Gift buyers want a small battery game that looks and plays like an upright arcade cabinet. It is for children and for adults who remember the real ones. It stands on a table or is held in both hands. The player switches it on, picks one of many simple games on the screen, and plays with one thumb on a stick and the other on two action buttons. Start, reset and volume need keys of their own, but are used seldom. Sound should come from the front. The game software is supplied separately.

It runs on replaceable 1.5 V household cells of a standard IEC size, and must take any make of that size. It is used indoors and dry. It will be handled roughly: leaned on, and picked up by whatever sticks out.

The maker is a plastic toy and electronics firm. It can fit only packaged chips, not bare ones, and on one side of a board.

| Need | Target or limit |
|---|---|
| Volume | 100,000 a year |
| Size over everything | at most 165 mm high, 105 wide, 90 deep |
| Mass with cells | at most 320 g |
| Visible picture | at least 40 x 30 mm |
| Play on one set of cells | at least 10 hours |
| Stick tilt at which a direction registers | 5 to 10 degrees; up to 14 on a diagonal |
| Travel of each button and key | 0.8 to 1.5 mm |
| Hand load sideways on the stick, or down on a button or the screen | 45 N, no damage |
| Lift at the front edge of the controls | 60 N, no damage |
| Access to the cells | only with a tool; no fastener comes loose |

**Design reasoning**

## What rough hands do to it

I design for 50 N on the stick, a button or the screen, and for a 70 N lift at the front of the controls. The stick is the hard case, because its length multiplies the hand's force on anything small beneath it. The lift is the second, because the controls stand out from the case like a shelf.

## Cells first: they set the lower half

I budget 0.8 W. At 4.5 V that is 178 mA.

| Option | Result |
|---|---|
| 3 AAA | about 1,100 mAh / 178 mA = 6 h: too short |
| 3 C | about 195 g of cells on a 210 g product: over 320 g |
| 2 AA | 3.0 V when new, below the 3.3 V logic: needs a step-up converter |
| **3 AA** | about 2,100 mAh / 178 mA = 11.8 h, with a plain 3.3 V regulator |

The 2,100 mAh counts down to about 0.8 V a cell, but the regulator gives up at 1.1 V a cell plus its dropout. Ten hours need 1,780 mAh above that point, which must still be read off the cells' discharge curves. If they give less, a buck-boost converter must replace the regulator.

End to end, three AA cells measure 151 mm, against a width limit of 105. So they lie across the back, one above another at 15 mm pitch, in a bay 46 mm high. Contact plates stand 57 mm apart. A conical spring, 10 mm free, takes up the length: 57 - 0.8 (contact pip) - 50.3 = 5.9 mm fitted. The shortest cell, 49.2 mm, still compresses it by 3.0 mm, or 3.9 N at 1.3 N/mm. The largest, 50.5 x 14.5 mm, fits too: it leaves the spring 5.7 mm and its neighbour 0.5 mm.

Without a fuse, the battery leads would be unprotected against a short circuit. So a resettable one is glued behind the bay, with one leg soldered to the plus contact and the red lead to the other. It holds 0.9 A, five times the current of play, and trips at 1.8 A. At 0.22 ohm or less, it costs at most 0.04 V in play.

The door hooks in by two tabs and snaps shut with a U-shaped latch. An M2.5 screw into a brass insert locks it. The screw's 1.8 mm waist runs in a 2.1 mm hole that its thread can't slip through, so it stays in the door when undone.

## A deck of its own

The case is a front shell and a rear cover that meet at a seam, with 2 mm walls. The shell leaves its mould forwards. Holes for the stick and buttons point upwards, across that draw, and the controls would have to be fitted from inside a deep box. A separate deck has its holes in its own draw and is built upside down on the bench.

The deck slopes 6 degrees towards the player and lies on a ledge of the shell. Two 2.6 mm screws hold it from inside, 11.5 mm below its top. In a lift the deck pivots on its top rear edge: 70 N x 41 mm / 11.5 mm / 2 = 125 N a screw. Hollow lugs tie these screws to the deck's top and side walls, and pads thicken the shell to 2.8 mm under their heads.

## Stick and keys on rubber domes

| Option | Result |
|---|---|
| Tact switches under the stick | 0.25 mm travel at 9 mm radius closes at 1.6 degrees; a gap added to delay it leaves nothing to centre the stick |
| **Silicone domes with carbon pills** | travel, return force and contact in one moulding; also serve the buttons |

Three mats carry nine domes: four for the stick, two for the action buttons, three for the keys. Each pill hangs 1.4 mm above a gold comb on the control board. The domes stand pressed by 0.3 mm, so a button closes after 1.1 mm. It stops at 1.3 mm, when its foot lands on the mat's sheet.

The stick turns in a round socket in the deck, and a pivot under it stands on the board. It can float up 0.27 mm, which relieves the idle domes. A dome 9 mm out therefore closes between about 7 degrees (pivot down) and 8.5 degrees (floated up). On a diagonal, two close at about 12 degrees.

At 9.5 degrees the rising arm meets the deck. With 50 N on the ball, 18.5 mm above the socket's centre, that arm carries 50 x 18.5 / 10.8 = 86 N, which the mat would otherwise take. The socket's sloping edge adds 50 x 5.5 / 8.6 = 32 N downwards. The pivot passes both, about 120 N, through the board to a post on the deck base.

The neck is 5.4 mm thick where its blend begins, 8 mm below the ball's centre: 400 N·mm / 15.5 mm³ = 26 MPa. The peak in the R1.2 blend is an estimated 47 MPa, so the stick is PC-ABS (yield about 54 MPa), with four ribs inside its skirt.

## Screen: a stack behind a bevelled opening

A 2.0 inch panel shows 40.6 x 30.5 mm, which leaves 0.3 mm a side for errors of position. A 2.3 inch panel shows 46.8 x 35.1 and fits easily. The screen face leans back 10 degrees.

A frame carries the 1.5 mm window in front and the LCD behind, with 2 mm of air between them. I estimate that 50 N bends the window 1.2 mm. The main board screws to the frame, and two foam strips, squeezed from 4 to 2.9 mm, hold the LCD forward. All the board's parts, packaged chips included, face the cover. The whole stack can be tested before it goes into the shell.

The speaker sits low in the front, behind 61 holes of 1.3 mm.

## Pieces, and what their processes ask

At 100,000 a year, moulds and dies pay for every made piece except the boards.

| Pieces | Material | Process | What it asks |
|---|---|---|---|
| Shell, cover, door, deck, base, frame | ABS | injection moulding | even walls, draft; a slide for the shell's flat floor and one for the deck's rear |
| Stick | PC-ABS | injection moulding | hollow skirt |
| Ball, button caps | ABS | injection moulding | cored insides |
| Three mats | silicone | compression moulding over the pills | 0.5 mm webs, air channels |
| Bridge and end contacts | DC01 steel, nickel plated | progressive die | lanced claws that hold the springs |
| Window; labels and film; foam | PC; PET; foam | steel-rule die | one thickness, round corners |
| Two boards | FR4, 1.6 mm | etched; the main board's parts placed and reflowed | parts on one side |

Bought: LCD, speaker, slide switch, resettable fuse, springs, carbon pills, insert, door screw, 20 tapping screws, wire, cells and the main board's electronic parts.

## Order of assembly

1. Solder the ribbon to the control board's underside, and button the mats to its top.
2. Label the deck and turn it over. Grease the socket, drop in the stick and caps, lower the board over two guide pins, and screw on the base.
3. Build the screen on its frame, bend the LCD's tail round the board, and test.
4. Fit insert, contacts, fuse and switch to the cover, and solder the fuse's leg to the plus contact.
5. Label the shell and screw in the deck. Solder the ribbon's free end and the wires while the main board is still outside, then screw in the screen, glue in the speaker, and close the cover.
6. Put in the cells and door, drive the door screw, and apply the peel-off film.
7. Cement on the ball. It can't go on before the stick is in the deck because, at 15 mm, it can't pass the socket's 13.8 mm mouth.

## Check against the brief

| Target | Verdict |
|---|---|
| 100,000 a year | met: every made piece has a volume process |
| Size | met: 149 x 91 x 79 mm, with the switch knob; limit 165 x 105 x 90 |
| Mass | to be tested: about 210 g + 3 alkaline cells of 23 g = 280 g, as specified |
| Picture, at least 40 x 30 mm | met: 46.8 x 35.1 mm, through a 47.8 x 36.1 opening |
| 10 hours | not shown: 11.8 h estimated on the full charge, less what the regulator can't use; to be worked out, then tested |
| Stick angle, 5 to 10 degrees, diagonal up to 14 | met by geometry: about 7 to 8.5 degrees, about 12 on a diagonal |
| Key travel, 0.8 to 1.5 mm | met: 1.3 mm on all five, to where the foot lands; a hard press squeezes the mat a little further |
| 45 N by hand | to be tested: stick, buttons and window |
| 60 N lift | to be tested: 107 N on each deck screw |
| Cells | met: screwed door, captive screw |

Weak spots:

- There are no feet. The stick needs about 1.4 N x 9 / 18.5 = 0.7 N at the ball, and a 280 g case slides at about 0.8 N (friction 0.3). On a diagonal, two domes need about 1.0 N, so it slides. On a table the other hand must steady it until rubber feet are added under the shell's floor.
- Diagonals close only about half a degree before the 12.5 degree stop, so dome height needs watching: its tolerance is still to be worked out from that half degree.
- The stick has little margin over its estimated peak stress. A stress analysis of the blend must confirm the 47 MPa, or the neck must grow thicker.
- Return to centre relies on grease in the socket. Whether the domes still centre a worn, dry stick is to be tested; if not, the socket needs more play, and the arms a later stop so that diagonals still close.
- The ball is cemented, so it can't be replaced.

design.py (build123d, millimetres) builds the pieces and their assembly, and ends with product, the parts list, where each made piece names the folder of its shop programs. Its other words: bodies: what moves as one, the first standing still; joins: how the copies of a body hold; joints: a tree, each at 0 in the pose drawn; holds_by: the pair that keeps a setting, or hand, or load; flexible: thin and springy; stops: copies that meet at the end of a range; cables: drawn only; order: each copy with the way it comes from, and how far; show: about six seconds of the product at work; bends: pressed aside as the other moves; in_place: wound, tied or threaded where it sits; carries: the load of its use; yearly: how many are made in a year; spec: the ratings, loads, sizes and flows of such a product; turn: leaves its place by turning. Part 1 of 2:

FILE: design.py
"""Mini arcade cabinet: a moulded case with a 2.3 inch screen, a stick, five buttons and three AA cells."""
from math import acos, atan2, copysign, cos, degrees, pi, radians, sin, sqrt, tan

from build123d import *


# Case
WIDTH, HEIGHT, WALL, DRAFT = 91, 149, 2, 1
TOP_R, FOOT_R, EDGE_R, LOW_EDGE_R = 10, 2.5, 2.5, 1.5
FRONT, REAR = -23, 34  # lower front and rear seam, from the foot of the screen face
DECK_Z, SLOPE, LEAN = 72.5, 6, 10
PANEL_H, CREASE_R = 55, 5  # above the leaning screen panel, the marquee stands upright
GRILLE_Z, GRILLE_PITCH, GRILLE_HOLE, GRILLE_RINGS = 22, 2.8, 1.3, 4
SPEAKER_D, SPEAKER_H, SPEAKER_RING, SPEAKER_PADS = 28, 5, 2.5, [(-4, 10), (4, 10)]
CASE_SCREWS = [(x, z, y) for x in (-36, 36) for z, y in ((9.5, -6), (140, 21))]  # x, z, y of the boss's top
FLOOR, RIB, LIP_H, PLAY = 1.5, 1.2, 2.5, 0.2  # plastic under a screw head, ribs and lips, moulded clearance
TOWER_D, TOWER_BORE, RIBBON_SLOT, PAD_H = 8.8, 5.6, (26, 6), 0.8

# Tapping screws, diameter and length
CASE_SCREW, BASE_SCREW, SMALL_SCREW, SWITCH_SCREW = (2.6, 9.5), (2.2, 9.5), (2.2, 6.5), (2, 5)

# Screen, on the leaning face: y up the face from the deck, z out of it
BEVEL_W, BEVEL_H, BEVEL_Y, BEVEL_ANGLE = 57.5, 43, 29, 40
PICTURE_W, PICTURE_H, VIEW_Y = 46.8, 35.1, 28.5  # active area of a 2.3 inch, 320 x 240 panel
VIEW_W, VIEW_H = PICTURE_W + 1, PICTURE_H + 1
WINDOW_W, WINDOW_H, WINDOW_T = 60, 46, 1.5  # its rim is trapped between shell and frame
LCD_W, LCD_H, LCD_T, LCD_Y = 51, 46, 2.5, VIEW_Y + 2.5
TAIL_W, TAIL_T, TAIL_SLACK = 9.5, 0.3, 3  # 18-way tail at 0.5 pitch
FRAME_W, FRAME_H, FRAME_Y, EAR_DEPTH = 83, 64, 32.5, 7
EARS = [(x, FRAME_Y + y) for x in (-36, 36) for y in (-26.5, 26.5)]
BOARD_T, MAIN_W, MAIN_H, LCD_GAP = 1.6, 72, 43, 2.9
MAIN_HOLES = [(x, y) for x in (-33, 33) for y in (-17, 17)]
FRAME_FRONT = -WALL - WINDOW_T
FRAME_BACK = FRAME_FRONT - WALL
FOAM_W, FOAM_L, FOAM_T, FOAM_X = 7, 30, 4, 19  # squeezed by 28%
SOCKET_Y, SOCKET_Z, MAIN_RIBBON_Y = 17.5, 1, -18.5  # mouth of the tail's socket, row of ribbon pads
POWER_PADS, SOUND_PADS = ([(x, y) for y in (3, -3)] for x in (-32.5, 32.5))
RIBBON_X = [2 * k - 9 for k in range(10)]  # ten cores at 2 mm pitch

# Deck: y back from its rear edge, z up from its top
DECK_W, DECK_H, DECK_SIDE, DECK_MID = 90, 14.5, 30, 42
BOW_R = ((DECK_W / 2) ** 2 + (DECK_MID - DECK_SIDE) ** 2) / (2 * (DECK_MID - DECK_SIDE))
STICK, ACTIONS, FUNCTION_Y, FUNCTION_PITCH = (-24, -17), [(8, -24), (27.5, -14.5)], -6, 11.5
FUNCTIONS = [(k * FUNCTION_PITCH, FUNCTION_Y) for k in (-1, 0, 1)]
BALL_D, BALL_Z, NECK_D, NECK_BLEND, SKIRT_R = 15, 11, 5, 1.2, 10
BALL_SEAT = 3  # the neck ends so far above the ball's centre
ACTION_D, ACTION_H, FUNCTION_D, FUNCTION_H = 10, 1.8, 3.5, 2.2
ACTION_FLANGE, FUNCTION_FLANGE, LEG_W, LEG_R = 12, 7, 2, 4.8
BOARD_Z, PIVOT_Z, PRESS_Z = -10.7, -7.5, -5.4  # control board's top, stick's centre, faces that press the domes
ROCKER_R, ARM_R, ARM_W, PIVOT_D, PIVOT_R, DOME_RING = 11, 10.8, 4, 3.6, 6, 9
ROCKER_T = 1
KEY_R, KEY_L, KEY_W, KEY_ANGLE, COLLAR_D, COLLAR_H = 11.6, 3.6, 2.4, 135, 24.6, 4
# A dome of 40 Shore A snaps at 1.4 N and closes with 0.8 N, at 8.5 degrees of the stick or 1.1 mm of a cap
# The stick floats up by nearly all of the PRELOAD before its skirt meets the socket, so the idle domes add no friction there
TILT, STROKE, PRELOAD = 9.5, 1.3, 0.3
MAT_T, PINCH, PILL_D, PILL_T, PILL_GAP, VENT_W, VENT_H = 1, 0.2, 2.5, 0.5, 1.4, 2, 0.3
PEG_D, BARB_D, BARB_L = 1.6, 2.3, 2.2  # barbed pegs button the mats to the control board
GUIDES, GUIDE_D = [(x, -33.5) for x in (-16, 16)], 2  # pins that lead the board into the deck
DOME_D, DOME_TOP_D, DOME_H, DOME_WEB, DOME_ANGLE, PLUNGER_D = 6, 4.2, 1.7, 0.5, 43, 3.4
BASE_SCREWS = [(side * x, y) for side in (-1, 1) for x, y in ((32, -4), (38.5, -25.5))]
DECK_SCREWS, LUG_L, LUG_R = [(x, -11.5) for x in (-39, 39)], 9.5, 2.6  # x, z: low by the side walls, to hold the bow down
KEY_RIBBON_Y = -13
BASE_Z = -DECK_H - PLAY  # the seam stays open, so that the screws clamp the control board
BASE_RISE, CAP_FOOT = BOARD_Z - BOARD_T - BASE_Z, BOARD_Z + MAT_T + STROKE
ACTION_MID = tuple((a + b) / 2 for a, b in zip(*ACTIONS))
MATS = {  # middle, domes and locating pegs from the middle, rim round the domes
    "Stick mat": (STICK, [(0, DOME_RING), (0, -DOME_RING), (-DOME_RING, 0), (DOME_RING, 0)], [(-6, -6), (6, 6)], 5),
    "Action mat": (ACTION_MID, [(x - ACTION_MID[0], y - ACTION_MID[1]) for x, y in ACTIONS], [(-2, 4), (2, -4)], 8),
    "Function mat": (FUNCTIONS[1], [(x, 0) for x, _ in FUNCTIONS], [(-15.5, 0), (15.5, 0)], 5.3),
}

# Labels, left blank, and the screen's film
LABEL_T, FILM_W, FILM_H, FILM_T, FILM_TAB_Y = 0.2, 46, 35.5, 0.1, 12.5
SCREEN_LABEL, LOWER_LABEL, LOWER_LABEL_Z, GRILLE_D, SKIRT_HOLE = (84.5, 74), (85.5, 50.5), 1.6, 27, 14.5
APRON_H, APRON_Z, APRON_ANGLE = 11.5, -8.4, 57
APRON_R = BOW_R - (DECK_H + APRON_Z) * tan(radians(DRAFT))

# Rear cover: y up, z into the case from the seam
CELL_D, CELL_L, CELL_PITCH = 14.3, 50.3, 15  # AA, IEC LR6: the bay takes 14.5 x 50.5
BAY_Y, BAY_L, BAY_H, BAY_DEPTH, DIVIDER_L, DIVIDER_H = 46, 54.5, 46, 14.8, 40, 4
PLATE_X, PLATE_T, PLATE_W, PLATE_H, PIP_D, PIP_H = 28.5, 0.3, 11, 13, 2.4, 0.8
TAG_W, TAG_L, TAG_HOLE, TAG_HOLE_Y, CELL_Z = 3.6, 8, 1.4, 12.8, 7.5
FOLD_Y, FOLD_L = BAY_DEPTH + WALL + 0.05 - CELL_Z - PLATE_T, pi / 2 * 1.5 * PLATE_T  # where a tag's bend begins, and its length
SPRING_D, SPRING_TIP, SPRING_WIRE, SPRING_FREE, SPRING_L = 7.5, 4.2, 0.5, 10, 2 * PLATE_X - PIP_H - CELL_L
CLAW_W, CLAW_L, CLAW_Y = 2, 1.7, (SPRING_D + PLATE_T) / 2  # lanced claws, clinched over a spring's base coil
FUSE_D, FUSE_T, FUSE_PITCH, FUSE_LEG, FUSE_WIRE = 7.4, 3, 5.1, 11, 0.6  # its legs are measured from the disc's middle
FUSE_Z = PLATE_T + 0.05  # the legs lie level with the face of the plus contact's bent tag
DOOR_W, DOOR_H, DOOR_EAR_D, DOOR_SCREW_Y, TAB_X, TAB_W, LEAD_IN = 64, 57, 11, 30.5, 16, 8, 1
DOOR_SCREW, WAIST_D, WAIST_L, DOOR_HOLE = (2.5, 8), 1.8, 5, 2.1  # M2.5 captive screw: its waist slides in a hole that its thread can't pass
INSERT_D, INSERT_L, INSERT_TOP, SEAT_D = 3.5, 4, 8.8, 7.4  # M2.5 heat-set insert, drawn against a shoulder
LATCH_X, LATCH_W, GRIP_W, SCOOP_R = 19, 12, 6, 8
LATCH_T, LATCH_DEPTH, LATCH_GAP, LATCH_LEAN, LATCH_REACH, LATCH_BARB = 1.3, 12.5, 2, 0.3, 4, 1
LATCH_SLOT = [(LATCH_GAP, -WALL), (LATCH_GAP - LATCH_LEAN, LATCH_DEPTH - LATCH_T), (LATCH_LEAN, LATCH_DEPTH - LATCH_T), (0, -WALL)]  # between its legs
SWITCH_Y, SWITCH_EARS, SWITCH_Z, SWITCH_THROW, SWITCH_PIN, SLIDER = 95, 15, 4.5, 3, 3, 3  # SS-12F15 slide switch

DECK = Pos(0, 0, DECK_Z) * Rot(SLOPE, 0, 0)
SCREEN = Pos(0, 0, DECK_Z) * Rot(90 - LEAN, 0, 0)
BACK = Pos(0, REAR, 0) * Rot(90, 0, 0)
LOWER = Pos(0, FRONT, 0) * Rot(90, 0, 0)
MARQUEE = Pos(0, PANEL_H, CREASE_R) * Rot(LEAN, 0, 0) * Pos(0, 0, -CREASE_R)  # from the screen's frame
MAIN = SCREEN * Pos(0, FRAME_Y, FRAME_BACK - LCD_T - LCD_GAP) * Rot(0, 180, 0)  # its parts face the cover
LCD = SCREEN * Pos(0, LCD_Y, FRAME_BACK - LCD_T)
KEYS = DECK * Pos(0, 0, BOARD_Z - BOARD_T)
BAY = BACK * Pos(0, BAY_Y, 0)
SWITCH = BACK * Pos(0, SWITCH_Y, SWITCH_Z)
FLIP, CUT = Rot(180, 0, 0), Mode.SUBTRACT
UP, DOWN = ((Align.CENTER, Align.CENTER, end) for end in (Align.MIN, Align.MAX))


def point(frame, *xyz):
    return tuple((frame * Pos(*xyz)).position)


def way(frame, *xyz):
    return tuple(Vector(point(frame, *xyz)) - frame.position)


def post(d, height, mode=Mode.ADD, draft=DRAFT):
    """A drafted boss or bore that stands on the current locations, d across at its tip."""
    Cone(d / 2 + height * tan(radians(draft)), d / 2, height, align=UP, mode=mode)


def pilot(screw, depth):
    """A cored hole for a tapping screw, down from the current locations."""
    Cone(0.41 * screw[0] - depth * tan(radians(0.6)), 0.41 * screw[0], depth, align=DOWN, mode=CUT)


def case_outline(inset=0.0):
    with BuildSketch() as outline:
        with Locations((0, HEIGHT / 2)):
            Rectangle(WIDTH - 2 * inset, HEIGHT - 2 * inset)
        fillet(outline.vertices().group_by(Axis.Y)[-1], TOP_R - inset)
        fillet(outline.vertices().group_by(Axis.Y)[0], max(FOOT_R - inset, 1))
    return outline.sketch


def deck_outline(inset=0.0, rear=0.0):
    with BuildSketch() as outline:
        with Locations((0, BOW_R - DECK_MID)):
            Circle(BOW_R - inset)
        with Locations((0, rear)):
            Rectangle(DECK_W - 2 * inset, BOW_R, align=(Align.CENTER, Align.MAX), mode=Mode.INTERSECT)
        fillet([v for v in outline.vertices() if v.Y < -DECK_SIDE / 2 and abs(v.X) > 1], max(3 - inset, 1))
    return outline.sketch


def cabinet(inset=0.0):
    """The cabinet's body behind the deck; with an inset, the room inside it."""
    corner = point(DECK, 0, 0, BASE_Z - WALL)[1:]
    ledge = (FRONT, corner[1] + (FRONT - corner[0]) * tan(radians(SLOPE)))
    crease = point(SCREEN, 0, PANEL_H + CREASE_R * tan(radians(LEAN / 2)), 0)[1:]
    top = (crease[0], 2 * HEIGHT)
    rise = (REAR - FRONT) * tan(radians(0.5)) if inset else 0  # the floor is flat outside and drafted inside
    with BuildPart() as body:
        with BuildSketch(BACK):
            Rectangle(WIDTH - 2 * inset, 2 * (HEIGHT - inset))
            fillet(vertices(), TOP_R - inset)
        extrude(amount=REAR - FRONT + 1, taper=DRAFT)
        with BuildSketch(Plane.YZ.offset(-WIDTH)):
            Polygon((FRONT, rise), (2 * REAR - FRONT, -rise), (2 * REAR - FRONT, top[1]), top, crease, (0, DECK_Z), corner, ledge, align=None)
            if inset:
                offset(amount=-inset, kind=Kind.INTERSECTION)
            fillet(vertices().sort_by_distance(crease)[0], CREASE_R + inset)
        extrude(amount=2 * WIDTH, mode=Mode.INTERSECT)
        fillet(body.faces().sort_by(Axis.Z)[0].edges().sort_by(Axis.Y)[1:3], max(FOOT_R - inset, 1))
        fillet(body.faces().filter_by(Plane(SCREEN))[0].edges().sort_by(Axis.Z)[1:3], max(EDGE_R - inset, 0.8))  # runs on round the marquee
        fillet(body.faces().sort_by(Axis.Y)[0].edges().sort_by(Axis.Z)[:-1], max(LOW_EDGE_R - inset, 0.8))
    return body.part


def front_face(z):
    return min((z - DECK_Z) * tan(radians(LEAN)), (SCREEN * MARQUEE).position.Y) if z > DECK_Z else FRONT


SHELL_BOSSES = [(CASE_SCREW, x, y, z) for x, z, y in CASE_SCREWS] + [(SMALL_SCREW, *point(SCREEN, x, y, -EAR_DEPTH)) for x, y in EARS]


def make_shell():
    with BuildPart() as shell:
        add(cabinet())
        add(cabinet(WALL), mode=CUT)
        with BuildSketch(SCREEN):
            with Locations((0, BEVEL_Y)):
                RectangleRounded(BEVEL_W, BEVEL_H, 2)
        extrude(amount=-WALL, taper=BEVEL_ANGLE, mode=CUT)
        # Speaker seat
        with Locations(LOWER * Pos(0, GRILLE_Z, -WALL) * FLIP):
            post(SPEAKER_D + 2 * (PLAY + RIB), SPEAKER_RING)
            Cylinder(SPEAKER_D / 2 + PLAY, SPEAKER_RING, align=UP, mode=CUT)
        with BuildSketch(LOWER * Pos(0, GRILLE_Z)):
            for ring in range(GRILLE_RINGS + 1):
                with PolarLocations(ring * GRILLE_PITCH, max(6 * ring, 1)):
                    Circle(GRILLE_HOLE / 2)
        extrude(amount=-WALL, mode=CUT)
        # Bosses for the cover and the screen frame
        for screw, x, y, z in SHELL_BOSSES:
            face = front_face(z)
            with Locations(Pos(x, face + WALL / 2, z) * Rot(-90, 0, 0)):
                post(2 * screw[0], y - face - WALL / 2)
            if screw == CASE_SCREW:
                with BuildSketch(Plane.XZ.offset(2 - y)):
                    with Locations((copysign(WIDTH / 2 - WALL - 3.2, x), z)):
                        Rectangle(7, 1)  # rib to the side wall
                extrude(amount=y - 2 - face - WALL / 2, taper=-0.6)
            with Locations(Pos(x, y, z) * Rot(-90, 0, 0)):
                pilot(screw, y - face - FLOOR)
        # Ribbon window and padded screw holes behind the deck
        with Locations(*[DECK * Pos(x, WALL, z) * Rot(-90, 0, 0) for x, z in DECK_SCREWS]):
            post(5.5, PAD_H, draft=30)
        with BuildSketch(Plane.XZ.offset(1)):
            with Locations((0, point(KEYS, 0, 0, 0.5)[2])):
                RectangleRounded(*RIBBON_SLOT, 1)
            with Locations(*[point(DECK, x, WALL / 2, z)[::2] for x, z in DECK_SCREWS]):
                Circle(CASE_SCREW[0] / 2 + PLAY)
        extrude(amount=-3 * WALL, mode=CUT)
    return shell.part


def make_cover():
    """Rear cover with the battery bay"""
    with BuildPart() as cover:
        with BuildSketch():
            add(case_outline())
        extrude(amount=-WALL)
        fillet(cover.faces().sort_by(Axis.Z)[0].edges(), LOW_EDGE_R)
        with BuildSketch():
            add(case_outline(WALL + PLAY))
            add(case_outline(WALL + PLAY + RIB), mode=CUT)
        extrude(amount=LIP_H)
        for x, y, top in CASE_SCREWS:
            with Locations((x, y, 0)):
                post(TOWER_D, REAR - top, draft=0.6)
            with Locations((x, y, -WALL)):
                post(TOWER_BORE, REAR - top, CUT, draft=0.6)
                Cylinder(CASE_SCREW[0] / 2 + PLAY, 2 * REAR, align=UP, mode=CUT)
        # Bay, with a ledge for the door, a seat for its ear, a finger scoop at its latch, and windows for latch and tabs
        bay, scoop = Plane(origin=(0, BAY_Y, 0)), (LATCH_X, DOOR_H / 2 + 3)
        with BuildSketch(bay):
            add(door_outline(WALL))
            with Locations(scoop):
                Circle(SCOOP_R + WALL)
        extrude(amount=WALL)
        with BuildSketch(bay):
            RectangleRounded(2 * (PLATE_X + PLATE_T + WALL), BAY_H + 2 * WALL, 2)
        extrude(amount=BAY_DEPTH + WALL, taper=DRAFT)
        with BuildSketch(bay):
            RectangleRounded(BAY_L, BAY_H, 0.5)
        extrude(amount=BAY_DEPTH, taper=DRAFT, mode=CUT)
        with BuildSketch(bay):
            add(door_outline(PLAY))
            with Locations(scoop):
                Circle(SCOOP_R)
        extrude(amount=-WALL, mode=CUT)
        with Locations((0, BAY_Y + DOOR_SCREW_Y, 0)):
            post(DOOR_EAR_D + 2 * WALL - 0.5, FLOOR + WALL)
            post(2 * INSERT_D, INSERT_TOP)
            post(SEAT_D + 2 * PLAY, FLOOR, CUT, draft=20)
            post(DOOR_SCREW[0] + 2 * PLAY, INSERT_TOP, CUT, draft=0.6)
            with Locations((0, 0, INSERT_TOP)):
                Cylinder(INSERT_D / 2, INSERT_L, align=DOWN, mode=CUT)
        with Locations((LATCH_X, BAY_Y + DOOR_H / 2 + LATCH_REACH + 0.3, 0)):
            Box(LATCH_W + 3 * PLAY, LATCH_REACH + LATCH_T + 1, WALL, align=(Align.CENTER, Align.MAX, Align.MIN), mode=CUT)
        with Locations(*[(x, BAY_Y - DOOR_H / 2, 0) for x in (-TAB_X, TAB_X)]):
            Box(TAB_W + 1, 6.4, WALL, align=UP, mode=CUT)
        with BuildSketch(bay.offset(BAY_DEPTH)):
            with GridLocations(0, CELL_PITCH, 1, 2):
                Rectangle(DIVIDER_L, RIB)
        extrude(amount=-DIVIDER_H, taper=DRAFT)
        # Slots for the contacts, and holes for their tags
        depth = CELL_Z + PLATE_H / 2
        plates = [(side, side * y, w) for side in (-1, 1) for y, w in ((CELL_PITCH, PLATE_W), (-CELL_PITCH / 2, PLATE_W + CELL_PITCH))]
        for thick, margin in ((PLATE_T + PLAY, 2 * PLAY), (2.4, -2.6)):
            with BuildSketch(bay.offset(depth)):
                for side, y, w in plates:
                    with Locations((side * (PLATE_X + PLATE_T - thick / 2), y)):
                        Rectangle(thick, w + margin)
            extrude(amount=-depth, taper=-0.6, mode=CUT)
        with Locations(*[(side * PLATE_X, BAY_Y + y, depth) for side, y, _ in plates]):
            Box(3 * PLATE_T, TAG_W + 1, 2 * WALL, align=UP, mode=CUT)
        # Switch seat
        with Locations((0, SWITCH_Y, 0)):
            Box(SLIDER + SWITCH_THROW + 1, SLIDER + 0.8, 2 * WALL, mode=CUT)
            with GridLocations(SWITCH_EARS, 0, 2, 1):
                post(2.2 * SWITCH_SCREW[0], SWITCH_Z)
                with Locations((0, 0, SWITCH_Z)):
                    pilot(SWITCH_SCREW, SWITCH_SCREW[1])
    return cover.part


def door_outline(grow=0.0):
    with BuildSketch() as outline:
        RectangleRounded(DOOR_W + 2 * grow, DOOR_H + 2 * grow, 2 + grow)
        with Locations((0, DOOR_SCREW_Y - DOOR_EAR_D / 2)):
            SlotCenterToCenter(DOOR_EAR_D, DOOR_EAR_D + 2 * grow, rotation=90)
    return outline.sketch


def latch():
    """A U-spring on the door's top edge: two barbs catch behind the cover, and a nail gets under the lip between them. It frees at 4 N."""
    catch, tip = WALL + 0.1, LATCH_REACH + LATCH_BARB
    spring = [*LATCH_SLOT, (-LATCH_T, -WALL), (LATCH_LEAN - LATCH_T, LATCH_DEPTH), (LATCH_GAP - LATCH_LEAN + LATCH_T, LATCH_DEPTH), (LATCH_REACH, 2 * catch)]
    lip = [(LATCH_REACH + 0.1, -LEAD_IN), (tip, -LEAD_IN), (tip, -WALL)]
    barb = [(tip, catch + 0.4), (tip, catch), (LATCH_REACH + 0.1, catch), (LATCH_REACH, -WALL)]
    with BuildPart() as latch:
        for x, width, face in ((-LATCH_W / 2, (LATCH_W - GRIP_W) / 2, barb), (-GRIP_W / 2, GRIP_W, lip), (GRIP_W / 2, (LATCH_W - GRIP_W) / 2, barb)):
            with BuildSketch(Plane.YZ.offset(x)) as section:
                Polygon(*(spring + face)[::-1], align=None)
                *_, inner, outer = section.vertices().group_by(Axis.Y)
                fillet(outer, LATCH_T + 0.6)
                fillet([section.vertices().sort_by_distance(v)[0] for v in inner], 0.6)
            extrude(amount=width, dir=(1, 0, 0))
        with BuildSketch(Plane.XY.offset(-WALL)):
            Rectangle(LATCH_W, 4 * tip)
        extrude(amount=2 * LATCH_DEPTH, taper=0.6, mode=Mode.INTERSECT)
    return latch.part


def make_door():
    """Battery door with two tabs, a latch and an ear for its screw"""
    spring = latch()
    with BuildPart() as door:
        with BuildSketch():
            add(door_outline())
        extrude(amount=-WALL)
        chamfer(door.faces().sort_by(Axis.Z)[-1].edges(), LEAD_IN)
        with BuildSketch(*[Plane.YZ.offset(x) for x in (-TAB_X, TAB_X)]):
            with Locations((-DOOR_H / 2, 0)):
                Polygon((-2.2, 0), (0, 0), (0, -WALL), (2.6, 0), (0.3, FLOOR), (-2.2, FLOOR - 0.3), align=None)
        extrude(amount=TAB_W / 2, both=True)
        with Locations((LATCH_X, DOOR_H / 2)):
            add(spring)
        with Locations((0, DOOR_SCREW_Y, 0)):
            post(SEAT_D, FLOOR, draft=20)
            with Locations(Pos(0, 0, -WALL) * FLIP):
                CounterBoreHole(DOOR_HOLE / 2, DOOR_SCREW[0] + 0.1, WALL)
    return door.part

def flat_contact(pips, clinched=False):
    """A contact with a pip and two claws for each cell; one that serves a single cell has a hole for its wire."""
    rise = SPRING_WIRE + PLATE_T if clinched else CLAW_L
    with BuildPart() as plate:
        with BuildSketch() as blank:
            Rectangle(PLATE_W + pips[-1] - pips[0], PLATE_H)
            with Locations((0, PLATE_H / 2)):
                Rectangle(TAG_W, TAG_L, align=(Align.CENTER, Align.MIN))
            fillet(blank.vertices(), 0.4)
            if len(pips) == 1:
                with Locations((0, TAG_HOLE_Y)):
                    Circle(TAG_HOLE / 2, mode=CUT)
        extrude(amount=PLATE_T)
        for z, mode in ((PLATE_T, Mode.ADD), (0, CUT)):
            with Locations(*[(x, 0, z) for x in pips]):
                post(PIP_D, PIP_H, mode, draft=45)
        with Locations(*[Pos(x, 0, PLATE_T / 2) * Rot(0, 0, turn) * Pos(0, CLAW_Y) for x in pips for turn in (0, 180)]):
            Box(CLAW_W, CLAW_L, PLATE_T, align=(Align.CENTER, Align.MIN, Align.CENTER), mode=CUT)
            Box(CLAW_W, PLATE_T, rise, align=UP)
            if clinched:
                with Locations((0, PLATE_T / 2, rise)):
                    Box(CLAW_W, CLAW_L - rise + PLATE_T / 2, PLATE_T, align=(Align.CENTER, Align.MAX, Align.CENTER))
    return plate.part


FOLD = Pos(0, FOLD_Y, -PLATE_T) * Rot(-90, 0, 0) * Pos(0, -FOLD_Y - FOLD_L, PLATE_T)  # carries a tag's end from flat to bent


def contact(pips):
    """Its tag passes through the bay's floor and is bent over behind it."""
    flat = flat_contact(pips, clinched=True)
    tag = FOLD * flat.split(Plane.XZ.offset(-FOLD_Y - FOLD_L), Keep.BOTTOM)
    with BuildPart() as plate:
        add(flat)
        split(bisect_by=Plane.XZ.offset(-FOLD_Y))
        revolve(plate.faces().sort_by(Axis.Y)[-1], Axis((0, FOLD_Y, -PLATE_T), (-1, 0, 0)), 90)
        add(tag)
    return plate.part


def make_bridge_contact():
    """Joins two cells in series"""
    return contact([-CELL_PITCH / 2, CELL_PITCH / 2])


def make_end_contact():
    """Takes the black wire at the minus end of the string of cells, and the fuse at the plus end"""
    return contact([0])


def make_spring():
    foot = SPRING_D / 2 - 0.9
    with BuildPart() as spring:
        Cylinder(SPRING_D / 2, SPRING_WIRE, align=UP)
        Cone(foot, SPRING_TIP / 2, SPRING_L, align=UP)
        Cone(foot - SPRING_WIRE, SPRING_TIP / 2 - SPRING_WIRE, SPRING_L, align=UP, mode=CUT)
    return spring.part


def deck_body(inset=0.0):
    with BuildPart() as body:
        with BuildSketch(Plane.XY.offset(-DECK_H)):
            add(deck_outline(inset, rear=10))
        extrude(amount=DECK_H - inset, taper=DRAFT)
        fillet(body.faces().sort_by(Axis.Z)[-1].edges().sort_by(Axis.Y)[:-1], EDGE_R - inset)
        split(bisect_by=Plane.XZ)
    return body.part


def make_deck():
    with BuildPart() as deck:
        add(deck_body())
        add(deck_body(WALL), mode=CUT)
        # A collar stiffens the deck where the stick stops; sleeves guide the caps and pinch the mats
        with Locations(Pos(*STICK, -WALL) * FLIP):
            post(COLLAR_D + 2 * RIB, COLLAR_H)
        with Locations((*STICK, -WALL - COLLAR_H)):
            post(COLLAR_D, COLLAR_H, CUT)
        reach = -WALL - BOARD_Z - MAT_T + PINCH
        for spots, cap, flange in ((ACTIONS, ACTION_D, ACTION_FLANGE), (FUNCTIONS, FUNCTION_D, FUNCTION_FLANGE)):
            with Locations(*[Pos(x, y, -WALL) * FLIP for x, y in spots]):
                post(flange + PLAY + 2 * RIB, reach)
                Cylinder(cap / 2 + PLAY, 2 * WALL, mode=CUT)
            with Locations(*[(x, y, -WALL - reach) for x, y in spots]):
                post(flange + 2 * PLAY, reach, CUT)
        with BuildSketch(Plane.XY.offset(-WALL - reach)):
            with Locations(*FUNCTIONS):
                Rectangle(2 * LEG_R + 1, LEG_W + 3 * PLAY, rotation=KEY_ANGLE)  # slots for the caps' legs
        extrude(amount=reach, taper=0.6, mode=CUT)
        with Locations((*STICK, PIVOT_Z)):  # the socket takes a film of silicone grease
            Sphere(SKIRT_R + PLAY, arc_size1=20, align=None, mode=CUT)
        with BuildSketch(Plane(origin=(*STICK, -WALL - reach))):
            with PolarLocations(KEY_R, 2, KEY_ANGLE):
                SlotOverall(KEY_L, KEY_W)  # keys the rocker
        extrude(amount=reach, taper=-0.6)
        # Bosses for the base and guide pins for the board
        with Locations(*[Pos(x, y, -WALL) * FLIP for x, y in BASE_SCREWS]):
            post(2.2 * BASE_SCREW[0], -WALL - BOARD_Z)
            with Locations((0, 0, -WALL - BOARD_Z)):
                pilot(BASE_SCREW, -WALL - BOARD_Z)
        with Locations(*[Pos(x, y, -WALL) * FLIP for x, y in GUIDES]):
            post(GUIDE_D, DECK_H - WALL - 1.2)
            with Locations((0, 0, DECK_H - WALL - 1.2)):
                Cone(GUIDE_D / 2, GUIDE_D / 4, 1, align=UP)
        # Hollow lugs tie the shell's screws to the top and the side walls
        for x, z in DECK_SCREWS:
            side, high = copysign(1, x), LUG_R - z - WALL
            with BuildSketch(Plane.XY.offset(z - LUG_R)):
                with Locations((x + side * WALL / 2, -LUG_L / 2)):
                    Rectangle(2 * LUG_R + WALL, LUG_L)
            extrude(amount=high, taper=-DRAFT)
            with BuildSketch(Plane.XZ):
                with Locations((x + side * (RIB - 0.05), -WALL - 0.1)):
                    Rectangle(2 * LUG_R - 0.1, high - RIB - 0.1, align=(Align.CENTER, Align.MAX))
                with Locations((x, z)):
                    Circle(LUG_R, mode=CUT)
            extrude(amount=LUG_L - RIB, taper=0.6, mode=CUT)
            with Locations(Pos(x, 0, z) * Rot(-90, 0, 0)):
                pilot(CASE_SCREW, LUG_L - RIB)
        split(bisect_by=Plane.XZ)
    return deck.part


def make_base():
    """Closes the deck from below and carries the control board."""
    with BuildPart() as base:
        with BuildSketch():
            add(deck_outline())
        extrude(amount=-WALL)
        fillet(base.faces().sort_by(Axis.Z)[0].edges().sort_by(Axis.Y)[:-1], LOW_EDGE_R)
        # Lip, posts under the controls and screw towers
        with BuildSketch():
            add(deck_outline(WALL + PLAY, rear=-DECK_SIDE - 1))
            add(deck_outline(WALL + PLAY + RIB), mode=CUT)
        extrude(amount=1.5)
        with Locations(STICK, *ACTIONS, *FUNCTIONS[::2]):
            post(3, BASE_RISE)
        with Locations(*BASE_SCREWS):
            post(7.4, BASE_RISE)
            Cylinder(BASE_SCREW[0] / 2 + 0.1, BASE_RISE, align=UP, mode=CUT)
            with Locations((0, 0, -WALL)):
                post(4.8, WALL + BASE_RISE - FLOOR, CUT)
    return base.part


def make_stick():
    """Neck, domed skirt, rocker and pivot in one, about the centre it tilts on."""
    under, tip, foot = PRESS_Z - PIVOT_Z, BALL_Z + BALL_SEAT - PIVOT_Z, BOARD_Z - PIVOT_Z
    arm_top = (-WALL - PIVOT_Z - ARM_R * sin(radians(TILT))) / cos(radians(TILT))
    # Four ribs in the skirt carry the arms' load to the pivot, past the neck's root
    with BuildPart() as hollow:
        Sphere(SKIRT_R - WALL)
        with BuildSketch(Plane.XY.offset(under)):
            for turn in (0, 90):
                Rectangle(2 * SKIRT_R, RIB, rotation=turn)
        extrude(amount=SKIRT_R, taper=-0.6, mode=CUT)
    with BuildPart() as stick:
        Sphere(SKIRT_R)
        split(bisect_by=Plane.XY.offset(under))
        with Locations((0, 0, under)):
            post(NECK_D, tip - under)
        fillet(stick.edges().filter_by(GeomType.CIRCLE).filter_by_position(Axis.Z, SKIRT_R - 1, SKIRT_R), NECK_BLEND)
        # Rocker, hollow and pivot; the raised arms stop on the deck and leave the diagonals more travel
        with Locations((0, 0, under)):
            Cylinder(ROCKER_R, ROCKER_T, align=UP)
        with BuildSketch(Plane.XY.offset(under)):
            for turn in (0, 90):
                SlotOverall(2 * ARM_R, ARM_W, rotation=turn)
        extrude(amount=arm_top - under)
        add(hollow.part, mode=CUT)
        crown = PIVOT_R - sqrt(PIVOT_R ** 2 - (PIVOT_D / 2) ** 2)
        with Locations(Pos(0, 0, SKIRT_R - 1) * FLIP):
            post(PIVOT_D, SKIRT_R - 1 - foot - crown)
        with Locations((0, 0, foot)):
            Sphere(PIVOT_R, arc_size2=-degrees(acos(PIVOT_D / 2 / PIVOT_R)), align=UP)
        with BuildSketch():
            with PolarLocations(KEY_R, 2, KEY_ANGLE):
                RectangleRounded(KEY_L + 2.2, KEY_W + 1.4, 1)
        extrude(amount=SKIRT_R, mode=CUT)
        with Locations(Pos(0, 0, tip) * FLIP):
            post(1.6, tip - SKIRT_R + 1, CUT)
    return stick.part


def make_ball():
    # Cored from below; four ribs seat on the neck
    with BuildPart() as core:
        post(7, BALL_D)
        with BuildSketch():
            with PolarLocations(3.6, 4):
                Rectangle(4, 1.4)
        extrude(amount=BALL_D, taper=-DRAFT, mode=CUT)
        post(NECK_D + 0.06, BALL_D)
    with BuildPart() as ball:
        Sphere(BALL_D / 2)
        with Locations((0, 0, BALL_SEAT - BALL_D)):
            add(core.part, mode=CUT)
    return ball.part


def make_action_cap():
    with BuildPart() as cap:
        with Locations((0, 0, -WALL)):
            post(ACTION_D - 0.15, WALL + ACTION_H)
        fillet(cap.edges().sort_by(Axis.Z)[-1], 1)
        # The skirt guides the cap and ends its stroke; the pin presses the dome
        with Locations((0, 0, CAP_FOOT)):
            post(ACTION_FLANGE, -WALL - CAP_FOOT)
            post(ACTION_FLANGE - 2 * RIB, -WALL - CAP_FOOT - RIB, CUT)
            post(ACTION_D - 2.6, ACTION_H - CAP_FOOT - 1.6, CUT)
        with Locations(Pos(0, 0, ACTION_H - 1) * FLIP):
            post(3, ACTION_H - 1 - PRESS_Z)
    return cap.part


def make_function_cap():
    with BuildPart() as cap:
        with Locations((0, 0, -WALL)):
            post(FUNCTION_D - 0.15, WALL + FUNCTION_H)
        fillet(cap.edges().sort_by(Axis.Z)[-1], 0.6)
        # Two legs straddle the dome and end the stroke; flange and pin
        with BuildSketch(Plane.XY.offset(-WALL)):
            Rectangle(2 * LEG_R, LEG_W)
        extrude(amount=CAP_FOOT + WALL, taper=0.6)
        with Locations((0, 0, CAP_FOOT)):
            post(FUNCTION_FLANGE + PLAY, -WALL - FLOOR - CAP_FOOT, CUT)
        with Locations(Pos(0, 0, -WALL) * FLIP):
            Cylinder(FUNCTION_FLANGE / 2, FLOOR, align=UP)
            post(FUNCTION_D - 0.5, -WALL - PRESS_Z)
    return cap.part


def make_pill():
    with BuildPart() as pill:
        Cylinder(PILL_D / 2, PILL_T, align=UP)
    return pill.part


def dome_mat(name):
    """Silicone domes on a sheet, each with a seat for its carbon pill"""
    _, domes, pegs, rim = MATS[name]
    top, slope = PRESS_Z - BOARD_Z + PRELOAD, (DOME_D - DOME_TOP_D) / 2 / tan(radians(DOME_ANGLE))
    with BuildPart() as mat:
        with BuildSketch():
            if len(domes) == 4:
                side = DOME_RING * sqrt(2) + 2 * rim
                RectangleRounded(side, side, rim, rotation=45)
                Circle(3, mode=CUT)
            else:
                SlotCenterPoint((0, 0), domes[-1], 2 * rim)
        extrude(amount=MAT_T)
        with Locations(*domes):
            with Locations((0, 0, MAT_T)):
                post(DOME_TOP_D, DOME_H + DOME_WEB / sin(radians(DOME_ANGLE)) - MAT_T, draft=DOME_ANGLE)
            Cylinder(DOME_TOP_D / 2, top, align=UP)
            Cylinder(DOME_D / 2, DOME_H - slope, align=UP, mode=CUT)
            with Locations((0, 0, DOME_H - slope)):
                post(DOME_TOP_D, slope, CUT, draft=DOME_ANGLE)
            with Locations((0, 0, PILL_GAP + 0.15)):
                Cylinder(PLUNGER_D / 2, DOME_H, align=UP)
            with Locations((0, 0, PILL_GAP)):
                Cylinder(PILL_D / 2, PILL_T, align=UP, mode=CUT)
        for x, y in domes:  # air channels
            turn = degrees(atan2(y, x)) if len(domes) == 4 else 90
            with Locations(Pos(x, y) * Rot(0, 0, turn)):
                Box(2 * rim, VENT_W, VENT_H, align=(Align.MIN, Align.CENTER, Align.MIN), mode=CUT)
        with Locations(*[Pos(x, y) * FLIP for x, y in pegs]):
            Cylinder(PEG_D / 2, BOARD_T, align=UP)
            with Locations((0, 0, BOARD_T)):
                Cone(BARB_D / 2, PEG_D / 4, BARB_L, align=UP)
    return mat.part


def make_stick_mat():
    return dome_mat("Stick mat")


def make_action_mat():
    return dome_mat("Action mat")


def make_function_mat():
    return dome_mat("Function mat")


def on_mat(name, spots):
    return [(MATS[name][0][0] + x, MATS[name][0][1] + y) for x, y in spots]


DOMES = [spot for name in MATS for spot in on_mat(name, MATS[name][1])]
PEGS = [spot for name in MATS for spot in on_mat(name, MATS[name][2])]


def make_control_board():
    """Nine comb contacts and the ribbon's pads"""
    with BuildPart() as board:
        with BuildSketch():
            add(deck_outline(WALL + 0.8, rear=-0.5))
            with Locations(*[(x + copysign(LUG_R, x), 0) for x, _ in DECK_SCREWS]):
                RectangleRounded(4 * LUG_R + 1.4, 2 * LUG_L + 1.6, 1, mode=CUT)
            with Locations(*GUIDES):
                Circle(GUIDE_D / 2 + 0.15, mode=CUT)
            with Locations(*BASE_SCREWS):
                Circle(BASE_SCREW[0] / 2 + 0.1, mode=CUT)
            with Locations(*PEGS):
                Circle(PEG_D / 2 + 0.05, mode=CUT)
        extrude(amount=BOARD_T)
    return board.part


def make_main_board():
    """Game chip, flash memory, regulator and amplifier, all facing the cover"""
    with BuildPart() as board:
        with BuildSketch():
            RectangleRounded(MAIN_W, MAIN_H, 1.5)
            with Locations(*MAIN_HOLES):
                Circle(SMALL_SCREW[0] / 2 + 0.1, mode=CUT)
        extrude(amount=BOARD_T)
    return board.part


def ear_cup(d, depth):
    """A drafted cup behind the frame whose floor is square to the shell's boss."""
    with BuildPart() as cup:
        with Locations(Pos(0, 0, FRAME_FRONT) * FLIP):
            post(d, depth)
        split(bisect_by=Plane(Pos(0, 0, -depth) * Rot(LEAN, 0, 0)))
    return cup.part


EAR_SEAT = EAR_DEPTH + FLOOR / cos(radians(LEAN))


def make_frame():
    ear, hollow = ear_cup(9.5, EAR_SEAT), ear_cup(6.8, EAR_DEPTH)
    with BuildPart() as frame:
        with BuildSketch(Plane.XY.offset(FRAME_FRONT)):
            with Locations((0, FRAME_Y)):
                RectangleRounded(FRAME_W, FRAME_H, 5)
            with Locations((0, VIEW_Y)):
                RectangleRounded(VIEW_W, VIEW_H, 1, mode=CUT)
        extrude(amount=-WALL)
        # Ribs round the window and the LCD, with a gap for its tail; bosses for the board, ears for the shell's screws
        with BuildSketch(Plane(origin=(0, BEVEL_Y, FRAME_FRONT))):
            RectangleRounded(WINDOW_W + 2 * (PLAY + RIB), WINDOW_H + 2 * (PLAY + RIB), 2.5)
            RectangleRounded(WINDOW_W + 2 * PLAY, WINDOW_H + 2 * PLAY, 1.5, mode=CUT)
        extrude(amount=WINDOW_T - PLAY)
        with BuildSketch(Plane(origin=(0, LCD_Y, FRAME_BACK))):
            RectangleRounded(LCD_W + 2 * (PLAY + RIB), LCD_H + 2 * (PLAY + RIB), 1)
            Rectangle(LCD_W + 2 * PLAY, LCD_H + 2 * PLAY, mode=CUT)
            Rectangle(2 * TAIL_W, LCD_H, align=(Align.CENTER, Align.MIN), mode=CUT)
        extrude(amount=-LCD_T)
        with Locations(*[Pos(x, FRAME_Y + y, FRAME_BACK) * FLIP for x, y in MAIN_HOLES]):
            post(2.1 * SMALL_SCREW[0], LCD_T + LCD_GAP)
            with Locations((0, 0, LCD_T + LCD_GAP)):
                pilot(SMALL_SCREW, LCD_T + LCD_GAP)
        with Locations(*EARS):
            add(ear)
            add(hollow, mode=CUT)
        with Locations(*[(x, y + FLOOR / 2 * sin(radians(LEAN)), -EAR_DEPTH) for x, y in EARS]):
            Cylinder(SMALL_SCREW[0] / 2 + 0.3, 3 * WALL, mode=CUT)
    return frame.part


def sheet(outline, thickness=LABEL_T):
    with BuildPart() as cut:
        extrude(outline, thickness)
    return cut.part


def make_window():
    return sheet(RectangleRounded(WINDOW_W, WINDOW_H, 1.5), WINDOW_T)


def make_foam():
    return sheet(RectangleRounded(FOAM_W, FOAM_L, 1), FOAM_T)


def make_film():
    """Peel-off film with its tab."""
    with BuildSketch() as film:
        RectangleRounded(FILM_W, FILM_H, 1)
        with Locations((FILM_W / 2 - 0.5, FILM_TAB_Y)):
            SlotOverall(7.5, 3)
    return sheet(film.sketch, FILM_T)


def flat_screen_label():
    with BuildSketch() as label:
        with Locations((0, 0.3)):
            Rectangle(*SCREEN_LABEL, align=(Align.CENTER, Align.MIN))
        fillet(label.vertices().group_by(Axis.Y)[-1], TOP_R - EDGE_R)
        with Locations((0, BEVEL_Y)):
            RectangleRounded(BEVEL_W + 0.4, BEVEL_H + 0.4, 2.2, mode=CUT)
    return sheet(label.sketch)


def make_screen_label():
    """One label runs up the screen panel, through the crease and over the marquee."""
    flat, end = flat_screen_label(), PANEL_H + radians(LEAN) * (CREASE_R - LABEL_T / 2)
    marquee = MARQUEE * Pos(0, -end) * flat.split(Plane.XZ.offset(-end), Keep.BOTTOM)
    with BuildPart() as label:
        add(flat)
        split(bisect_by=Plane.XZ.offset(-PANEL_H))
        revolve(label.faces().sort_by(Axis.Y)[-1], Axis((0, PANEL_H, CREASE_R), (1, 0, 0)), LEAN)
        add(marquee)
    return label.part


def make_deck_label():
    with BuildSketch() as label:
        add(deck_outline(EDGE_R + 0.3, rear=-0.5))
        for spots, d in (([STICK], SKIRT_HOLE), (ACTIONS, ACTION_D + 1), (FUNCTIONS, FUNCTION_D + 1)):
            with Locations(*spots):
                Circle(d / 2, mode=CUT)
    return sheet(label.sketch)


def make_lower_label():
    with BuildSketch() as label:
        with Locations((0, LOWER_LABEL_Z)):
            RectangleRounded(*LOWER_LABEL, 0.5, align=(Align.CENTER, Align.MIN))
        with Locations((0, GRILLE_Z)):
            Circle(GRILLE_D / 2, mode=CUT)
    return sheet(label.sketch)


def make_apron_label():
    """Wraps the bow. Its middle is at the origin and it curls toward +z."""
    # It is cut flat, and takes this curve only as it is stuck on
    with BuildPart() as label:
        with BuildSketch(Plane.YZ):
            Rectangle(APRON_H, LABEL_T, align=(Align.CENTER, Align.MAX))
        revolve(axis=Axis((0, 0, APRON_R), (0, 1, 0)), revolution_arc=APRON_ANGLE / 2)
        mirror(about=Plane.YZ)
    return label.part


def make_lcd():
    with BuildPart() as lcd:
        Box(LCD_W, LCD_H, LCD_T, align=UP)
    return lcd.part


def make_tail():
    """The LCD's tail loops round the board's top edge into the socket on its open side"""
    loop = LCD_GAP + BOARD_T + SOCKET_Z + 2 * TAIL_T
    with BuildPart() as tail:
        with BuildSketch(Plane.YZ):
            with Locations((LCD_H / 2 + TAIL_SLACK, TAIL_T - loop / 2)):
                SlotCenterPoint((-LCD_H / 2, 0), (0, 0), loop)
                SlotCenterPoint((-LCD_H / 2, 0), (0, 0), loop - 2 * TAIL_T, mode=CUT)
            Rectangle(LCD_H, loop, mode=CUT)
            with Locations((FRAME_Y + SOCKET_Y - LCD_Y, 0)):
                Rectangle(2 * LCD_H, 3 * loop, align=(Align.MAX, Align.CENTER), mode=CUT)
        extrude(amount=TAIL_W / 2, both=True)
    return tail.part


def make_speaker():
    """With its magnet and two solder pads"""
    with BuildPart() as speaker:
        Cylinder(SPEAKER_D / 2, 2.5, align=UP)
        Cylinder(6.5, SPEAKER_H, align=UP)
        Cylinder(SPEAKER_D / 2 - 1.5, 0.8, align=UP, mode=CUT)
        with Locations(*[(x, y, 2.5) for x, y in SPEAKER_PADS]):
            Box(3, 2.5, 0.5, align=UP)
    return speaker.part


def make_switch():
    """Body of the slide switch, with its ears and three pins"""
    with BuildPart() as switch:
        Box(19.5, 5.8, 0.5, align=UP)
        Box(10.6, 5.8, 5.5, align=UP)
        Box(SLIDER + SWITCH_THROW, SLIDER + 0.1, 3, align=UP, mode=CUT)
        with Locations((0, 0, 1)):
            Box(SLIDER + SWITCH_THROW + 2, SLIDER + 1.1, 2, align=UP, mode=CUT)
        with GridLocations(SWITCH_EARS, 0, 2, 1):
            Hole(SWITCH_SCREW[0] / 2 + 0.1)
        with Locations((0, 0, 5.5)), GridLocations(SWITCH_PIN, 0, 3, 1):
            Box(0.5, 1.5, 3, align=UP)
    return switch.part


def make_fuse():
    """Resettable fuse: a disc that lies flat behind the bay, with two legs"""
    with BuildPart() as fuse:
        Cylinder(FUSE_D / 2, FUSE_T, align=UP)
        with Locations(*[(0, side * FUSE_PITCH / 2, FUSE_Z) for side in (-1, 1)]):
            Box(FUSE_LEG, FUSE_WIRE, FUSE_WIRE, align=(Align.MIN, Align.CENTER, Align.MIN))
    return fuse.part


def make_slider():
    with BuildPart() as slider:
        with Locations((0, 0, 1.05)):
            Box(SLIDER + 2, SLIDER + 1, 1.9, align=UP)
            Box(SLIDER, SLIDER, 9, align=(Align.CENTER, Align.CENTER, Align.MAX))
    return slider.part

def make_cell():
    with BuildPart() as cell:
        Cylinder(CELL_D / 2, CELL_L - 1.2, align=UP)
        chamfer(cell.edges().filter_by(GeomType.CIRCLE), 0.4)
        Cylinder(2.55, CELL_L, align=UP)
    return cell.part


def make_screw(d, length):
    with BuildPart() as screw:
        with BuildSketch(Plane.XZ):
            Polygon((0, -length), (0.1 * d, -length), (d / 2, 0.8 * d - length), (d / 2, 0), (0.95 * d, 0), (0.95 * d, 0.48 * d), (0.64 * d, 0.83 * d), (0, 0.83 * d), align=None)
        revolve(axis=Axis.Z)
        for size in ((d, 0.2 * d), (0.2 * d, d)):
            with Locations((0, 0, 0.4 * d)):
                Box(*size, d, align=UP, mode=CUT)
    return screw.part

def make_door_screw():
    """Captive screw with a waist between head and thread"""
    d, length = DOOR_SCREW
    whole = make_screw(d, length + 0.8 * d - 0.3)
    with BuildPart() as screw:
        add(whole)
        split(bisect_by=Plane.XY.offset(-length))
        Cylinder(d, WAIST_L, align=DOWN, mode=CUT)
        Cylinder(WAIST_D / 2, WAIST_L, align=DOWN)
    return screw.part


def make_insert():
    with BuildPart() as insert:
        Cylinder(INSERT_D / 2, INSERT_L, align=DOWN)
        Hole(DOOR_SCREW[0] / 2)
    return insert.part


def end_wall(side, y):
    """On the face of the contacts at one end of the bay: z along the cells, y into the case."""
    return BAY * Location(Plane((side * PLATE_X, y, CELL_Z), x_dir=(0, -side, 0), z_dir=(-side, 0, 0)))


SPRINGS = [end_wall(side, row * CELL_PITCH) for side, row in ((-1, -1), (1, 0), (-1, 1))]
ENDS = [end_wall(side, side * CELL_PITCH) * Pos(0, 0, -PLATE_T) for side in (-1, 1)]
SPEAKER = LOWER * Pos(0, GRILLE_Z, -WALL) * Rot(0, 180, 0)
FUSE = BAY * Pos(22, CELL_PITCH + 1.5, BAY_DEPTH + WALL)  # its lower leg lies on the plus contact's tag

if __name__ == "__main__":
    case_screw, base_screw, small_screw, switch_screw = (make_screw(*s) for s in (CASE_SCREW, BASE_SCREW, SMALL_SCREW, SWITCH_SCREW))
    action_cap, function_cap, pill, foam = make_action_cap(), make_function_cap(), make_pill(), make_foam()
    bridge, end, spring, cell = make_bridge_contact(), make_end_contact(), make_spring(), make_cell()
    assembly = Compound(children=[
        Location() * make_shell(),  # Front shell-1
        BACK * make_cover(),  # Rear cover-1
        BAY * make_door(),  # Battery door-1
        DECK * make_deck(),  # Deck-1
        DECK * Pos(0, 0, BASE_Z) * make_base(),  # Deck base-1
        DECK * Pos(*STICK, PIVOT_Z) * make_stick(),  # Stick-1
        DECK * Pos(*STICK, BALL_Z) * make_ball(),  # Ball top-1
        *[DECK * Pos(spot) * action_cap for spot in ACTIONS],  # Action button
        *[DECK * Pos(spot) * Rot(0, 0, KEY_ANGLE) * function_cap for spot in FUNCTIONS],  # Function button
        DECK * Pos(*STICK, BOARD_Z) * make_stick_mat(),  # Stick mat-1
        DECK * Pos(*ACTION_MID, BOARD_Z) * make_action_mat(),  # Action mat-1
        DECK * Pos(*FUNCTIONS[1], BOARD_Z) * make_function_mat(),  # Function mat-1
        *[DECK * Pos(*spot, BOARD_Z + PILL_GAP) * pill for spot in DOMES],  # Carbon pill
        KEYS * make_control_board(),  # Control board-1
        SCREEN * make_frame(),  # Screen frame-1
        SCREEN * Pos(0, BEVEL_Y, FRAME_FRONT) * make_window(),  # Window-1
        SCREEN * Pos(0, VIEW_Y, -WALL) * make_film(),  # Screen film-1
        LCD * make_lcd(),  # LCD-1
        LCD * make_tail(),  # LCD tail-1
        *[MAIN * Pos(x, 0, -FOAM_T) * foam for x in (-FOAM_X, FOAM_X)],  # Foam strip
        MAIN * make_main_board(),  # Main board-1
        SPEAKER * make_speaker(),  # Speaker-1
        SWITCH * make_switch(),  # Power switch-1
        SWITCH * Pos(-SWITCH_THROW / 2, 0, 0) * make_slider(),  # Switch slider-1
        *[end_wall(side, -side * CELL_PITCH / 2) * Pos(0, 0, -PLATE_T) * bridge for side in (-1, 1)],  # Bridge contact
        *[place * end for place in ENDS],  # End contact
        *[place * spring for place in SPRINGS],  # Contact spring
        FUSE * make_fuse(),  # Fuse-1
        *[place * Pos(0, 0, SPRING_L) * cell for place in SPRINGS],  # Cell
        SCREEN * make_screen_label(),  # Screen label-1
        DECK * make_deck_label(),  # Deck label-1
        DECK * Pos(0, BOW_R - APRON_R - DECK_MID, APRON_Z) * Rot(-90 - DRAFT, 0, 0) * make_apron_label(),  # Apron label-1
        LOWER * make_lower_label(),  # Lower label-1
        *[BACK * Pos(x, z, REAR - top - WALL) * FLIP * case_screw for x, z, top in CASE_SCREWS],  # Case screw
        *[DECK * Pos(x, WALL + PAD_H, z) * Rot(-90, 0, 0) * case_screw for x, z in DECK_SCREWS],  # Deck screw
        *[KEYS * Pos(x, y, -FLOOR) * FLIP * base_screw for x, y in BASE_SCREWS],  # Base screw
        *[SCREEN * Pos(x, y, -EAR_DEPTH) * Rot(180 + LEAN, 0, 0) * Pos(0, 0, FLOOR) * small_screw for x, y in EARS],  # Frame screw
        *[MAIN * Pos(*hole, BOARD_T) * small_screw for hole in MAIN_HOLES],  # Board screw
        BAY * Pos(0, DOOR_SCREW_Y, 0) * FLIP * make_door_screw(),  # Door screw-1
        BAY * Pos(0, DOOR_SCREW_Y, INSERT_TOP) * make_insert(),  # Door insert-1
        *[SWITCH * Pos(side * SWITCH_EARS / 2, 0, 0.5) * switch_screw for side in (-1, 1)],  # Switch screw
    ])


def copies(name, count, first=1):
    return [f"{name}-{k}" for k in range(first, first + count)]


def made(name, material, finish, **more):
    return {name: {"folder": name.lower().replace(" ", "_"), "material": material, "finish": finish, **more}}


def put(names, direction, travel=40):
    return {"put": names.split(", ") if isinstance(names, str) else names, "from": direction, "travel": travel}


def wire(colour, *through, d=1.2):
    return {"d": d, "finish": f"{colour} plastic", "through": [["case", at, direction] for at, direction in through]}


BLACK, RED = "#141416 plastic", "#d8141c plastic"
ABOVE, BELOW, BEHIND, AHEAD = way(DECK, 0, 0, 1), way(DECK, 0, 0, -1), [0, 1, 0], [0, -1, 0]
OUT, IN, REARWARD = way(SCREEN, 0, 0, 1), way(SCREEN, 0, 0, -1), way(DECK, 0, 1, 0)
BUTTONS = dict(zip(("fire B", "fire A", "start", "reset", "volume"), zip(
    copies("Action button", 2) + copies("Function button", 3), ACTIONS + FUNCTIONS, 2 * ["Action mat-1"] + 3 * ["Function mat-1"])))
PILLS = {"Stick mat": copies("Carbon pill", 4), "Action mat": copies("Carbon pill", 2, 5), "Function mat": copies("Carbon pill", 3, 7)}
SPRUNG = dict(zip(copies("Contact spring", 3), ("End contact-1", "Bridge contact-2", "Bridge contact-1")))
MINUS_TAG = point(ENDS[0] * FOLD, 0, TAG_HOLE_Y + TAG_HOLE / 2, PLATE_T)
FUSE_END = point(FUSE, FUSE_LEG - 0.5, FUSE_PITCH / 2, FUSE_Z + FUSE_WIRE)
SWITCH_PINS = [point(SWITCH, x, 0, 8.5) for x in (0, -SWITCH_PIN)]
LCD_UNIT = f"2.3 inch colour TFT display {LCD_W} x {LCD_H} x {LCD_T}, ILI9342C, picture {PICTURE_W} x {PICTURE_H}, with LED backlight and tail, 3.3 V 0.15 W"
SWITCH_UNIT = "slide switch SS-12F15G8, 0.5 A 50 V, with detent"

product = {
    "name": "Mini arcade cabinet",
    "yearly": 100000,
